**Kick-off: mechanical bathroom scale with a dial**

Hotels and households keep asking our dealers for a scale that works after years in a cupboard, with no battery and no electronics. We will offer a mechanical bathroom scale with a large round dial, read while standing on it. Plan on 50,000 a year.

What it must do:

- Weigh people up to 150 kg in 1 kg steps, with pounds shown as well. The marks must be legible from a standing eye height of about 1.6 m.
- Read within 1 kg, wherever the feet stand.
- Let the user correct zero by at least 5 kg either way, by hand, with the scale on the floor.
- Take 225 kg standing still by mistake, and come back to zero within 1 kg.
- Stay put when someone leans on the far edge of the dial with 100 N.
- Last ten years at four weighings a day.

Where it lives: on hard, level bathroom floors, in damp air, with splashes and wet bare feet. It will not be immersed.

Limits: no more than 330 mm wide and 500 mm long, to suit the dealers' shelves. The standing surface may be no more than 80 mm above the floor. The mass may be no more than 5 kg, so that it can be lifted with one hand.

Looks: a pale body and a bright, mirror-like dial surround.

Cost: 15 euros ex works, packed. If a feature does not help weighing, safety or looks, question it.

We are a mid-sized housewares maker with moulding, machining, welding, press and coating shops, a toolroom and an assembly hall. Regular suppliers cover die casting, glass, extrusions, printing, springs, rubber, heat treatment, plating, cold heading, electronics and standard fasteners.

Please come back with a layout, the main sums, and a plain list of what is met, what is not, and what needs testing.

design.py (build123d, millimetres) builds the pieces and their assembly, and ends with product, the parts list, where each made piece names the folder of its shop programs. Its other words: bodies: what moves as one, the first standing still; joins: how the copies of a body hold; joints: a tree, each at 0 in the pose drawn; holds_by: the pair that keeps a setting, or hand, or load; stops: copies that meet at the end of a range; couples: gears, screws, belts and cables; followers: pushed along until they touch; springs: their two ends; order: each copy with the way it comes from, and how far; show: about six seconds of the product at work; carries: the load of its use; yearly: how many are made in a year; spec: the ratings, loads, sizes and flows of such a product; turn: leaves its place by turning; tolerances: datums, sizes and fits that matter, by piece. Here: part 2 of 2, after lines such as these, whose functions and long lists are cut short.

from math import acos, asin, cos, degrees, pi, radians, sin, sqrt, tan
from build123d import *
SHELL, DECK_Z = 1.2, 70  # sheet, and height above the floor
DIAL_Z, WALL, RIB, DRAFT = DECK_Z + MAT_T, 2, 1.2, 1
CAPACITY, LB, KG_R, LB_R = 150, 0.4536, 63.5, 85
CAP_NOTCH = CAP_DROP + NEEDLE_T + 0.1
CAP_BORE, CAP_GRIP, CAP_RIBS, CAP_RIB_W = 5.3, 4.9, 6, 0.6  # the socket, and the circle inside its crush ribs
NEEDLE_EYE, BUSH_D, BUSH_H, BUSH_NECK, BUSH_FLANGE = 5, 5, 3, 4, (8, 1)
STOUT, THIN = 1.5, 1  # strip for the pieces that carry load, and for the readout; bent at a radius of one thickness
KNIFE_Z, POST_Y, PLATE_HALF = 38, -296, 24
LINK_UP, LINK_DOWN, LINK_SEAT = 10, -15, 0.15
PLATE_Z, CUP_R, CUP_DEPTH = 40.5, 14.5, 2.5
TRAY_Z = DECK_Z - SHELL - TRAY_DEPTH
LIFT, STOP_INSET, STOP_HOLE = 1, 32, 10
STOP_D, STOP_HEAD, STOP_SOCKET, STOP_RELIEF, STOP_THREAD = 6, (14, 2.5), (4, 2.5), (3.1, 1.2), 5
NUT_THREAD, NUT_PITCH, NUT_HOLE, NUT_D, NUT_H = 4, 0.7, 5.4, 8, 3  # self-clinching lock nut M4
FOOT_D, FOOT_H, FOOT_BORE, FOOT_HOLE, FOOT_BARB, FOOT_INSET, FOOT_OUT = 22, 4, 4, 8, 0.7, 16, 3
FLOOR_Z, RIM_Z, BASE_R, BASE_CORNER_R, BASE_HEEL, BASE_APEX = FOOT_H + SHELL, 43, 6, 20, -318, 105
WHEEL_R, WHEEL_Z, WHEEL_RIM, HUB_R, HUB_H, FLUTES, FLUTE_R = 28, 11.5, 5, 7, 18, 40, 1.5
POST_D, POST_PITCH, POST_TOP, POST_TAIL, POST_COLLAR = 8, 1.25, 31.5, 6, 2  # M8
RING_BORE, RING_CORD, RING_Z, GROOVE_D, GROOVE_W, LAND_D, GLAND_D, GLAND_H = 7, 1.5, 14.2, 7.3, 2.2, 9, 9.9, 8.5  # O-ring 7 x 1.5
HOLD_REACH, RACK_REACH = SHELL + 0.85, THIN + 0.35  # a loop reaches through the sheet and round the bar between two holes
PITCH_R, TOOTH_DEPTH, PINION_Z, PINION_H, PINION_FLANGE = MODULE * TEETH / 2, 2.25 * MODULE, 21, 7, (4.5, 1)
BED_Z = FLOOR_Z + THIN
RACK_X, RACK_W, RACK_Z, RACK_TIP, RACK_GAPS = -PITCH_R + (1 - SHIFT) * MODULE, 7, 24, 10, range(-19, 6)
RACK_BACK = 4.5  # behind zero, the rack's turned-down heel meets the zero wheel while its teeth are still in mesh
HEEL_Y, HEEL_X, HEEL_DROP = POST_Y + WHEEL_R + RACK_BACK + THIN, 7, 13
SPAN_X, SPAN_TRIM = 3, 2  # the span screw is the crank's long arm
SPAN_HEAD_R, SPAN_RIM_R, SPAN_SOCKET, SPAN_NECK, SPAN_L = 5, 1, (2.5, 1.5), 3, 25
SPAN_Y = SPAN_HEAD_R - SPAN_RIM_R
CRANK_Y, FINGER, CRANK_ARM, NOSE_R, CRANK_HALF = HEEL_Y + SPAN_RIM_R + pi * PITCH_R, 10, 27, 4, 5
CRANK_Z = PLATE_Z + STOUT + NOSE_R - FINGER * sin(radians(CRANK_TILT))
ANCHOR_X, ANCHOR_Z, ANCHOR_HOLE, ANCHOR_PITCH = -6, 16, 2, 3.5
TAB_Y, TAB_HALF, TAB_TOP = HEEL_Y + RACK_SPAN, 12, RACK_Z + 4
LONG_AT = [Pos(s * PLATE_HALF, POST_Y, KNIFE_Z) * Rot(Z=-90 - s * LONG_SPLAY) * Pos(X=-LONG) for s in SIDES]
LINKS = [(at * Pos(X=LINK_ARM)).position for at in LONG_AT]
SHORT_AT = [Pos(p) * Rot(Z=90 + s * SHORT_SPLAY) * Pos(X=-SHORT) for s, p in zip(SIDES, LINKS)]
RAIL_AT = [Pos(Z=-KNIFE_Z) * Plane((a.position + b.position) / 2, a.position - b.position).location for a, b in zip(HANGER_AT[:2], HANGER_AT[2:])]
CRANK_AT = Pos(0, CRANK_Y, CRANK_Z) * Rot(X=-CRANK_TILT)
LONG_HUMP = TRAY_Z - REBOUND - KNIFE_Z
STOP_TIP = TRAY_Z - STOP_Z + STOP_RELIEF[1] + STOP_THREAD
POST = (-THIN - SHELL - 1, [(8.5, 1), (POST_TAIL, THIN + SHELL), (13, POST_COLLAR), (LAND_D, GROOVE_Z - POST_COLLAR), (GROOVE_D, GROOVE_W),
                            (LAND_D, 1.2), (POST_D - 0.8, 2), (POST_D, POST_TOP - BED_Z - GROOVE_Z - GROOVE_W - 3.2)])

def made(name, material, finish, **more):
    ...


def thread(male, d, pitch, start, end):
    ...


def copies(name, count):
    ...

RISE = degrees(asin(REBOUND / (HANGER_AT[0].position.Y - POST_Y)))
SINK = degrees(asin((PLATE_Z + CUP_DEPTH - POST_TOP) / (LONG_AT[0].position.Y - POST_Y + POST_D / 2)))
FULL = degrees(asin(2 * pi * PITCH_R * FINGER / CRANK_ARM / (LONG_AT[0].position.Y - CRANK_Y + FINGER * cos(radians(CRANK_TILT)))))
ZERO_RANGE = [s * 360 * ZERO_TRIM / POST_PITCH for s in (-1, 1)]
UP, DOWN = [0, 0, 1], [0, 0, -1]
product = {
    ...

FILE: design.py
    "pieces": {
        **made("Base", "steel DC01", "#e6e5da paint"),
        **made("Foot", "rubber", "black rubber"),
        **made("Channel", "galvanised steel DX51D", "zinc steel"),
        **made("Bracket", "galvanised steel DX51D", "zinc steel"),
        **made("Post", "cold-heading steel C10C", "zinc steel", set=True,
               threads=thread(True, POST_D, POST_PITCH, POST_TOP - BED_Z - POST[1][-1][1], POST_TOP - BED_Z)),
        **made("Zero wheel", "acetal (POM)", "black plastic", threads=thread(False, POST_D, POST_PITCH, GLAND_H, HUB_H)),
        **made("Main spring", "spring steel", "zinc steel"),
        **made("Spring plate", "steel DC01", "zinc steel"),
        **made("Long lever", "case-hardening steel 16MnCr5", "zinc steel", set=True),
        **made("Short lever", "case-hardening steel 16MnCr5", "zinc steel"),
        **made("Link", "steel C45", "zinc steel"),
        **made("Hanger", "steel C45", "zinc steel"),
        **made("Crank", "galvanised steel DX51D", "zinc steel"),
        **made("Crank carrier", "galvanised steel DX51D", "zinc steel"),
        **made("Crank pin", "cold-heading steel C10C", "zinc steel"),
        **made("Span screw", "cold-heading steel C10C", "zinc steel", threads=thread(True, NUT_THREAD, NUT_PITCH, SPAN_NECK, SPAN_L)),
        **made("Rack", "galvanised steel DX51D", "zinc steel"),
        **made("Rack spring", "spring steel", "zinc steel"),
        **made("Pinion", "acetal (POM)", "white plastic"),
        **made("Spindle", "cold-heading steel C10C", "nickel"),
        **made("Platform", "steel DC01", "#e6e5da paint"),
        **made("Stiffener", "steel DC01", "#e6e5da paint"),
        **made("Leg", "steel DC01", "#e6e5da paint"),
        **made("Stop screw", "cold-heading steel C10C", "zinc steel",
               threads=thread(True, NUT_THREAD, NUT_PITCH, STOP_TIP - STOP_THREAD, STOP_TIP)),
        **made("Hold spring", "spring steel", "zinc steel"),
        **made("Mat", "TPE", "black rubber"),
        **made("Housing", "ABS", "chrome"),
        **made("Dial face", "ABS", "#ece8ee plastic"),
        **made("Needle", "aluminium 5052-H32", "aluminium"),
        **made("Needle bush", "acetal (POM)", "white plastic", set=True),
        **made("Hub cap", "ABS", "chrome"),
        **made("Cover", "PC", "clear"),
        **made("Bezel", "ABS", "chrome"),
        "Channel rivet": {"bought": "RIVET 4x3.2"},
        "Housing screw": {"bought": "TAPPING 2.9x9.5"},
        "Pin clip": {"bought": "DIN6799 2.3"},
        "Drag ring": {"bought": "ORING 7x1.5"},
        "Lock nut": {"bought": "self-clinching all-metal lock nut M4", "material": "steel", "finish": "zinc steel", "grams": 1,
                     "threads": thread(False, NUT_THREAD, NUT_PITCH, 0, THIN + NUT_H)},
    },

    "bodies": {
        "frame": ["Base-1"],
        "platform": ["Platform-1", "Mat-1", "Housing-1", "Dial face-1", "Cover-1", "Bezel-1", "Stiffener-1",
                     *copies("Housing screw", 3), *copies("Leg", 4), *copies("Hanger", 4), *copies("Lock nut", 4), *copies("Stop screw", 4)],
        "long levers": ["Long lever-1", "Long lever-2", "Spring plate-1"],
        **{f"short lever {k}": [f"Short lever-{k}", f"Link-{k}"] for k in (1, 2)},
        "crank": ["Crank-1", "Lock nut-5"],
        "span screw": ["Span screw-1"],
        "rack": ["Rack-1"],
        "needle": ["Spindle-1", "Pinion-1", "Needle-1", "Needle bush-1", "Hub cap-1"],
        "zero wheel": ["Zero wheel-1"],
    },
    "joins": [
        *[[foot, "Base-1", "snap"] for foot in copies("Foot", 5)],
        ["Bracket-1", "Channel-1", "weld"], ["Post-1", "Base-1", "stake"], ["Post-1", "Channel-1", "stake"],
        ["Crank carrier-1", "Channel-1", "weld"],
        *[[lever, "Spring plate-1", "stake"] for lever in copies("Long lever", 2)],
        *[[piece, "Stiffener-1", "weld"] for piece in ("Platform-1", *copies("Leg", 4))],
        *[[nut, "Stiffener-1", "crimp"] for nut in copies("Lock nut", 4)], ["Lock nut-5", "Crank-1", "crimp"],
        ["Mat-1", "Platform-1", "glue"], ["Dial face-1", "Housing-1", "glue"], ["Bezel-1", "Housing-1", "snap"],
        ["Pinion-1", "Spindle-1", "press"], ["Needle bush-1", "Spindle-1", "press"],
        ["Needle bush-1", "Needle-1", "stake"], ["Hub cap-1", "Needle bush-1", "press"],
    ],
    "joints": [
        {"name": "platform", "type": "slide", "on": "frame", "moves": "platform", "at": [0, LINKS[0].Y, DECK_Z], "axis": DOWN, "range": [-LIFT, 1.3]},
        {"name": "weigh", "type": "hinge", "on": "frame", "moves": "long levers", "at": LONG_AT[0].position, "axis": [1, 0, 0],
         "range": [-RISE, SINK], "holds_by": "load"},
        *[{"name": f"short lever {k}", "type": "hinge", "on": "frame", "moves": f"short lever {k}", "at": at.position,
           "axis": at.y_axis.direction, "range": [-0.7, 3.3]} for k, at in enumerate(SHORT_AT, 1)],
        {"name": "crank", "type": "hinge", "on": "frame", "moves": "crank", "at": [0, CRANK_Y, CRANK_Z], "axis": [1, 0, 0], "range": [-10, 59]},
        {"name": "span", "type": "screw", "on": "crank", "moves": "span screw", "at": (CRANK_AT * Pos(SPAN_X, SPAN_Y)).position,
         "axis": CRANK_AT.z_axis.direction, "pitch": NUT_PITCH, "range": [s * 360 * SPAN_TRIM / NUT_PITCH for s in (-1, 1)],
         "holds_by": ["Lock nut-5", "Span screw-1"]},
        {"name": "rack", "type": "slide", "on": "frame", "moves": "rack", "at": [RACK_X - RACK_W / 2, TAB_Y, RACK_Z], "axis": [0, 1, 0],
         "range": [-RACK_BACK, 27]},
        {"name": "needle", "type": "hinge", "on": "frame", "moves": "needle", "at": [0, 0, PINION_Z], "axis": DOWN},
        {"name": "zero", "type": "screw", "on": "frame", "moves": "zero wheel", "at": [0, POST_Y, WHEEL_Z], "axis": UP, "pitch": POST_PITCH,
         "range": ZERO_RANGE, "holds_by": ["Drag ring-1", "Zero wheel-1"]},
    ],
    "followers": [
        *[{"joint": f"short lever {k}", "between": [f"Link-{k}", f"Long lever-{k}"], "toward": 1} for k in (1, 2)],
        {"joint": "platform", "between": ["Hanger-3", "Short lever-1"], "toward": 1},
        {"joint": "crank", "between": ["Crank-1", "Spring plate-1"], "toward": 1},
        {"joint": "rack", "between": ["Rack-1", "Span screw-1"], "toward": 1},
    ],
    "couples": [{"follows": "needle", "drive": "rack", "ratio": degrees(1 / PITCH_R), "between": ["Pinion-1", "Rack-1"]}],
    "stops": [
        {"joint": "weigh", "at": -RISE, "between": ["Long lever-1", "Stiffener-1"]},
        {"joint": "weigh", "at": SINK, "between": ["Spring plate-1", "Post-1"]},
        {"joint": "platform", "at": -LIFT, "between": ["Stop screw-1", "Base-1"]},
        {"joint": "rack", "at": -RACK_BACK, "between": ["Rack-1", "Zero wheel-1"]},
        *[{"joint": "zero", "at": at, "between": ["Zero wheel-1", "Base-1"]} for at in ZERO_RANGE],
    ],
    "springs": [
        {"copy": "Main spring-1", "from": ["zero wheel", [0, POST_Y, WHEEL_Z + WALL]], "to": ["long levers", [0, POST_Y, PLATE_Z + CUP_DEPTH]]},
        {"copy": "Rack spring-1", "from": ["frame", [ANCHOR_X, TAB_Y + RACK_REACH, ANCHOR_Z]],
         "to": ["rack", [ANCHOR_X, HEEL_Y - RACK_REACH, ANCHOR_Z]]},
        *[{"copy": spring, "from": ["frame", at.position + (0, 0, FLOOR_Z - HOLD_REACH)], "to": ["platform", at.position + (0, 0, TRAY_Z + HOLD_REACH)]}
          for spring, at in zip(copies("Hold spring", 2), RAIL_AT)],
    ],
    "order": [
        {"put": ["Base-1"]},
        {"put": copies("Foot", 5), "from": DOWN, "travel": 10},
        {"group": "readout", "steps": [
            {"put": ["Channel-1"]},
            {"put": ["Bracket-1", "Crank carrier-1"], "from": UP, "travel": 30},
            {"put": ["Rack spring-1"], "from": UP, "travel": 40},
            {"put": ["Rack-1"], "from": [0, -1, 0], "travel": 270},
            {"put": ["Pinion-1"], "from": [1, 0, 0], "travel": 30},
            {"put": ["Spindle-1"], "from": UP, "travel": 30},
            {"put": ["Post-1"], "from": UP, "travel": 20},
            {"put": ["Drag ring-1"], "from": UP, "travel": 30},
            {"put": ["Zero wheel-1"], "from": UP, "travel": 40}]},
        {"put": ["@readout"], "turn": {"at": [0, BASE_HEEL - 1, FOOT_H], "axis": [1, 0, 0], "angle": 10}, "path": [[0, 14, 2.5], [0, 0, 50]]},
        {"put": ["Channel rivet-1"], "from": UP, "travel": 45},
        {"put": ["Main spring-1"], "from": UP, "travel": 40},
        {"group": "levers", "steps": [
            {"put": copies("Long lever", 2)},
            *[{"put": [f"Link-{k}"], "path": [[0, 0, LONG_HUMP - LINK_UP + 0.5], at.x_axis.direction * 160]} for k, at in enumerate(LONG_AT, 1)],
            {"put": ["Spring plate-1"], "from": DOWN, "travel": 30},
            *[{"put": [f"Short lever-{k}"], "path": [[0, 0, 2.5], at.x_axis.direction * -30]} for k, at in enumerate(SHORT_AT, 1)]]},
        {"put": ["@levers"], "from": UP, "travel": 70},
        {"group": "bell crank", "steps": [
            {"put": ["Crank-1"]},
            {"put": ["Lock nut-5"], "from": CRANK_AT.z_axis.direction, "travel": 20},
            {"put": ["Span screw-1"], "from": -CRANK_AT.z_axis.direction, "travel": 15}]},
        {"put": ["@bell crank"], "path": [[0, 14, 0], [0, 0, 50]]},
        {"put": ["Crank pin-1"], "path": [[26.5, 0, 0], [0, 0, 20]]},
        {"put": ["Pin clip-1"], "from": UP, "travel": 20},
        {"put": copies("Hanger", 4), "from": UP, "travel": 35},
        {"group": "top", "steps": [
            {"put": ["Stiffener-1"]},
            {"put": copies("Lock nut", 4), "from": UP, "travel": 20},
            {"put": copies("Leg", 4), "from": DOWN, "travel": 20},
            {"put": ["Platform-1"], "from": UP, "travel": 50},
            {"put": ["Mat-1"], "from": UP, "travel": 10},
            {"put": ["Housing-1"], "from": UP, "travel": 20},
            {"put": copies("Housing screw", 3), "from": DOWN, "travel": 50}]},
        {"put": ["@top"], "from": UP, "travel": 80},
        {"put": copies("Stop screw", 4), "from": DOWN, "travel": 60},
        *[{"put": [spring], "path": [at.x_axis.direction * 15, [0, 0, -60]]} for spring, at in zip(copies("Hold spring", 2), RAIL_AT)],
        {"put": ["Dial face-1"], "from": UP, "travel": 40},
        {"group": "pointer", "steps": [{"put": ["Needle-1"]}, {"put": ["Needle bush-1"], "from": UP, "travel": 10}]},
        {"put": ["@pointer"], "from": UP, "travel": 30},
        {"put": ["Hub cap-1"], "from": UP, "travel": 30},
        {"put": ["Cover-1"], "from": UP, "travel": 40},
        {"put": ["Bezel-1"], "from": UP, "travel": 20},
    ],
    "tolerances": {
        "Hub cap": {"features": [{"at": [0, 0, CAP_NOTCH + BUSH_H], "d": CAP_GRIP, "size": [-0.05, 0.05]}]},
        "Needle bush": {"features": [{"at": [0, 0, BUSH_H], "d": BUSH_D, "size": [0, 0.1]}]},
    },
    "show": [{"move": {"weigh": FULL * kg / CAPACITY}, "seconds": 2} for kg in (55, 125, 0)],
    "carries": [{"on": ["Mat-1"], "newtons": round(9.81 * CAPACITY)}],
    "spec": {"size": [296, 447, 104], "grams": 4500, "work": [{"drive": "weigh", "by": "foot", "out": "needle", "travel": 360}]},
}
